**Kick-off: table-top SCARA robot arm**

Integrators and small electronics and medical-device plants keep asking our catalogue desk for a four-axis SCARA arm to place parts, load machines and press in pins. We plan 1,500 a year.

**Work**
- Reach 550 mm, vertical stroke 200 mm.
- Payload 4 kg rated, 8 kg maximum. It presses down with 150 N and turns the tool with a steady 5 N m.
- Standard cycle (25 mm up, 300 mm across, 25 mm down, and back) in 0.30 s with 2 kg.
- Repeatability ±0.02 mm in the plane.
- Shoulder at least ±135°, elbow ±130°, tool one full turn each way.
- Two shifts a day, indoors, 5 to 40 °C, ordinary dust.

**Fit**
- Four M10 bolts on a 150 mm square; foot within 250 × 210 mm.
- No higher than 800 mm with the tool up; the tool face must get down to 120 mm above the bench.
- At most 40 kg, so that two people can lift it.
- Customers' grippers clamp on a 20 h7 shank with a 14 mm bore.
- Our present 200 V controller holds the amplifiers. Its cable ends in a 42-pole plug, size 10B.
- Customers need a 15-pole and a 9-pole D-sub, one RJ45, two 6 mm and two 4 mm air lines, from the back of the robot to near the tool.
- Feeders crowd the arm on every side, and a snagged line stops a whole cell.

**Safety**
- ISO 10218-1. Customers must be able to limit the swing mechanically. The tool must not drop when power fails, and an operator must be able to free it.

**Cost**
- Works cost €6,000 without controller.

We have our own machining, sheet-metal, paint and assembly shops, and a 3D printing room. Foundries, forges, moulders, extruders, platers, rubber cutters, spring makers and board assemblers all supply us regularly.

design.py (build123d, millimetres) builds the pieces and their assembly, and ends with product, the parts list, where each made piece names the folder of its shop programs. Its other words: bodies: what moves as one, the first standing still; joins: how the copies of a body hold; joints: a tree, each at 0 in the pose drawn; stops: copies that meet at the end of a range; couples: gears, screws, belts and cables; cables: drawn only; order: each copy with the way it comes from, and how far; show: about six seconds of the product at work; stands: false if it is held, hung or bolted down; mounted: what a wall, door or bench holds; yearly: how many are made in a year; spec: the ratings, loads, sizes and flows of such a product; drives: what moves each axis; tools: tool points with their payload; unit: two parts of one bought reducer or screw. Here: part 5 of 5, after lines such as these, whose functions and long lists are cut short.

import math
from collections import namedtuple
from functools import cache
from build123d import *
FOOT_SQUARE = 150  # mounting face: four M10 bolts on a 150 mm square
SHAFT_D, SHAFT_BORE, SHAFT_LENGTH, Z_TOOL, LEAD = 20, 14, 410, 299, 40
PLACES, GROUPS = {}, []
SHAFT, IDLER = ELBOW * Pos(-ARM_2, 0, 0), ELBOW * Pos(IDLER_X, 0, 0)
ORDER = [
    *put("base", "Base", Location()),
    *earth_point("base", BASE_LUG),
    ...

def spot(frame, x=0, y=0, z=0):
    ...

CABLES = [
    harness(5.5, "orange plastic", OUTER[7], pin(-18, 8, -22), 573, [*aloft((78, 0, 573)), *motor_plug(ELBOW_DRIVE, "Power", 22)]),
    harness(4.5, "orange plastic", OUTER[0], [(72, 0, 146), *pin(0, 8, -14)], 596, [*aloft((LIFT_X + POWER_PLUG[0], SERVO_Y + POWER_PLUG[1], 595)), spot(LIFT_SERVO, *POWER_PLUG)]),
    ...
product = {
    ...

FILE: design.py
    "drives": [  # the reducers limit the torque of shoulder and elbow, and the second belt the peak of the roll
        {"joint": "shoulder", "by": ["Shoulder stator-1", "Shoulder magnet rotor-1"], "rated": 76, "peak": 216, "speed": 575},
        {"joint": "elbow", "by": ["Elbow stator-1", "Elbow magnet rotor-1"], "rated": 39, "peak": 98, "speed": 670},
        {"joint": "lift", "by": ["Servo case-1", "Servo rotor-1"], "rated": 150, "peak": 450, "speed": 2350, "brake": True, "with": "roll"},
        {"joint": "roll", "by": ["Servo case-2", "Servo rotor-2"], "rated": 6, "peak": 16, "speed": 2800, "brake": True}],
    "tools": [{"on": "Shaft-1", "at": list(spot(SHAFT, z=Z_TOOL)), "payload_kg": 8}],
    # Rails, all from the controller through the robot socket (10 A a pole; two poles a phase for shoulder and elbow).
    # The controller holds the mains breaker and each motor's overload trip. Its two-channel stop circuit opens the brakes' relay contacts, brakes the motors, and cuts their rail.
    #   Motors, 200 V three-phase from four servo amplifiers: shoulder 4.4 A (13 A peak) and elbow 3.6 A (11 A) in 4 x 1 mm2, lift and roll 1.6 A (5 A) in 4 x 0.5 mm2.
    #     These are the orange cables, each with a plug at its motor; the fourth core earths the motor, in the hollow ones by a lead to a screw in the end bell.
    #   Earth: the socket's leading earth contact feeds the earth bar, whose studs earth the rear plate. Each motor's fourth core, the screens, and a green-yellow wire
    #     of 1.5 mm2 from the base and from each arm have a screw of their own on the bar; one more wire leads from the second arm to the user panel's stud.
    #   Poles used: 18 for the phases, 14 for the trunk and 4 for the shoulder encoder, 36 of 42.
    #   24 V, 1.2 A, in the 14-core trunk to the junction board: both brakes (0.3 A each, from the brake output or the release button), lamp (20 mA), 5 V converter.
    #     A 30 V suppressor diode quenches each brake's coil, so that the brake closes within 20 ms.
    #   5 V, 0.6 A, from that converter: elbow, lift and roll encoders and the gyro board; each has a grey lead, and an RS-485 pair of its own in the trunk.
    #     All four encoders count turns without a battery, so no axis loses its place at power-off.
    #   5 V, 0.15 A, from the controller: the shoulder encoder, on its own black lead.
    #   The user's lines (15 and 9 cores at 30 V 1 A, Ethernet, two 6 mm and two 4 mm air tubes) run from the rear plate to the user panel.
    "cables": CABLES,
    "order": GROUPS + ORDER,
    "show": [
        {"move": {"shoulder": 45, "elbow": 75, "roll": 90}, "seconds": 1},
        {"move": {"lift": -190}, "seconds": 0.5},
        {"move": {"lift": -20}, "seconds": 0.5},
        {"move": {"shoulder": -110, "elbow": -80, "roll": -270}, "seconds": 1.6},
        {"move": {"lift": -190}, "seconds": 0.5},
        {"move": {"lift": 0}, "seconds": 0.5},
        {"move": {"shoulder": 0, "elbow": 0, "roll": 0}, "seconds": 1.4}],
    "stands": False,
    "mounted": ["Base-1"],
    "spec": {"grams": 34000, "volts": 200, "mates": [["Base-1", f"holes {FOOT_SQUARE}"]],
             "loads": [{"on": "Shaft-1", "newtons": 150, "way": [0, 0, 1], "at": list(spot(SHAFT, z=Z_TOOL))}]}}
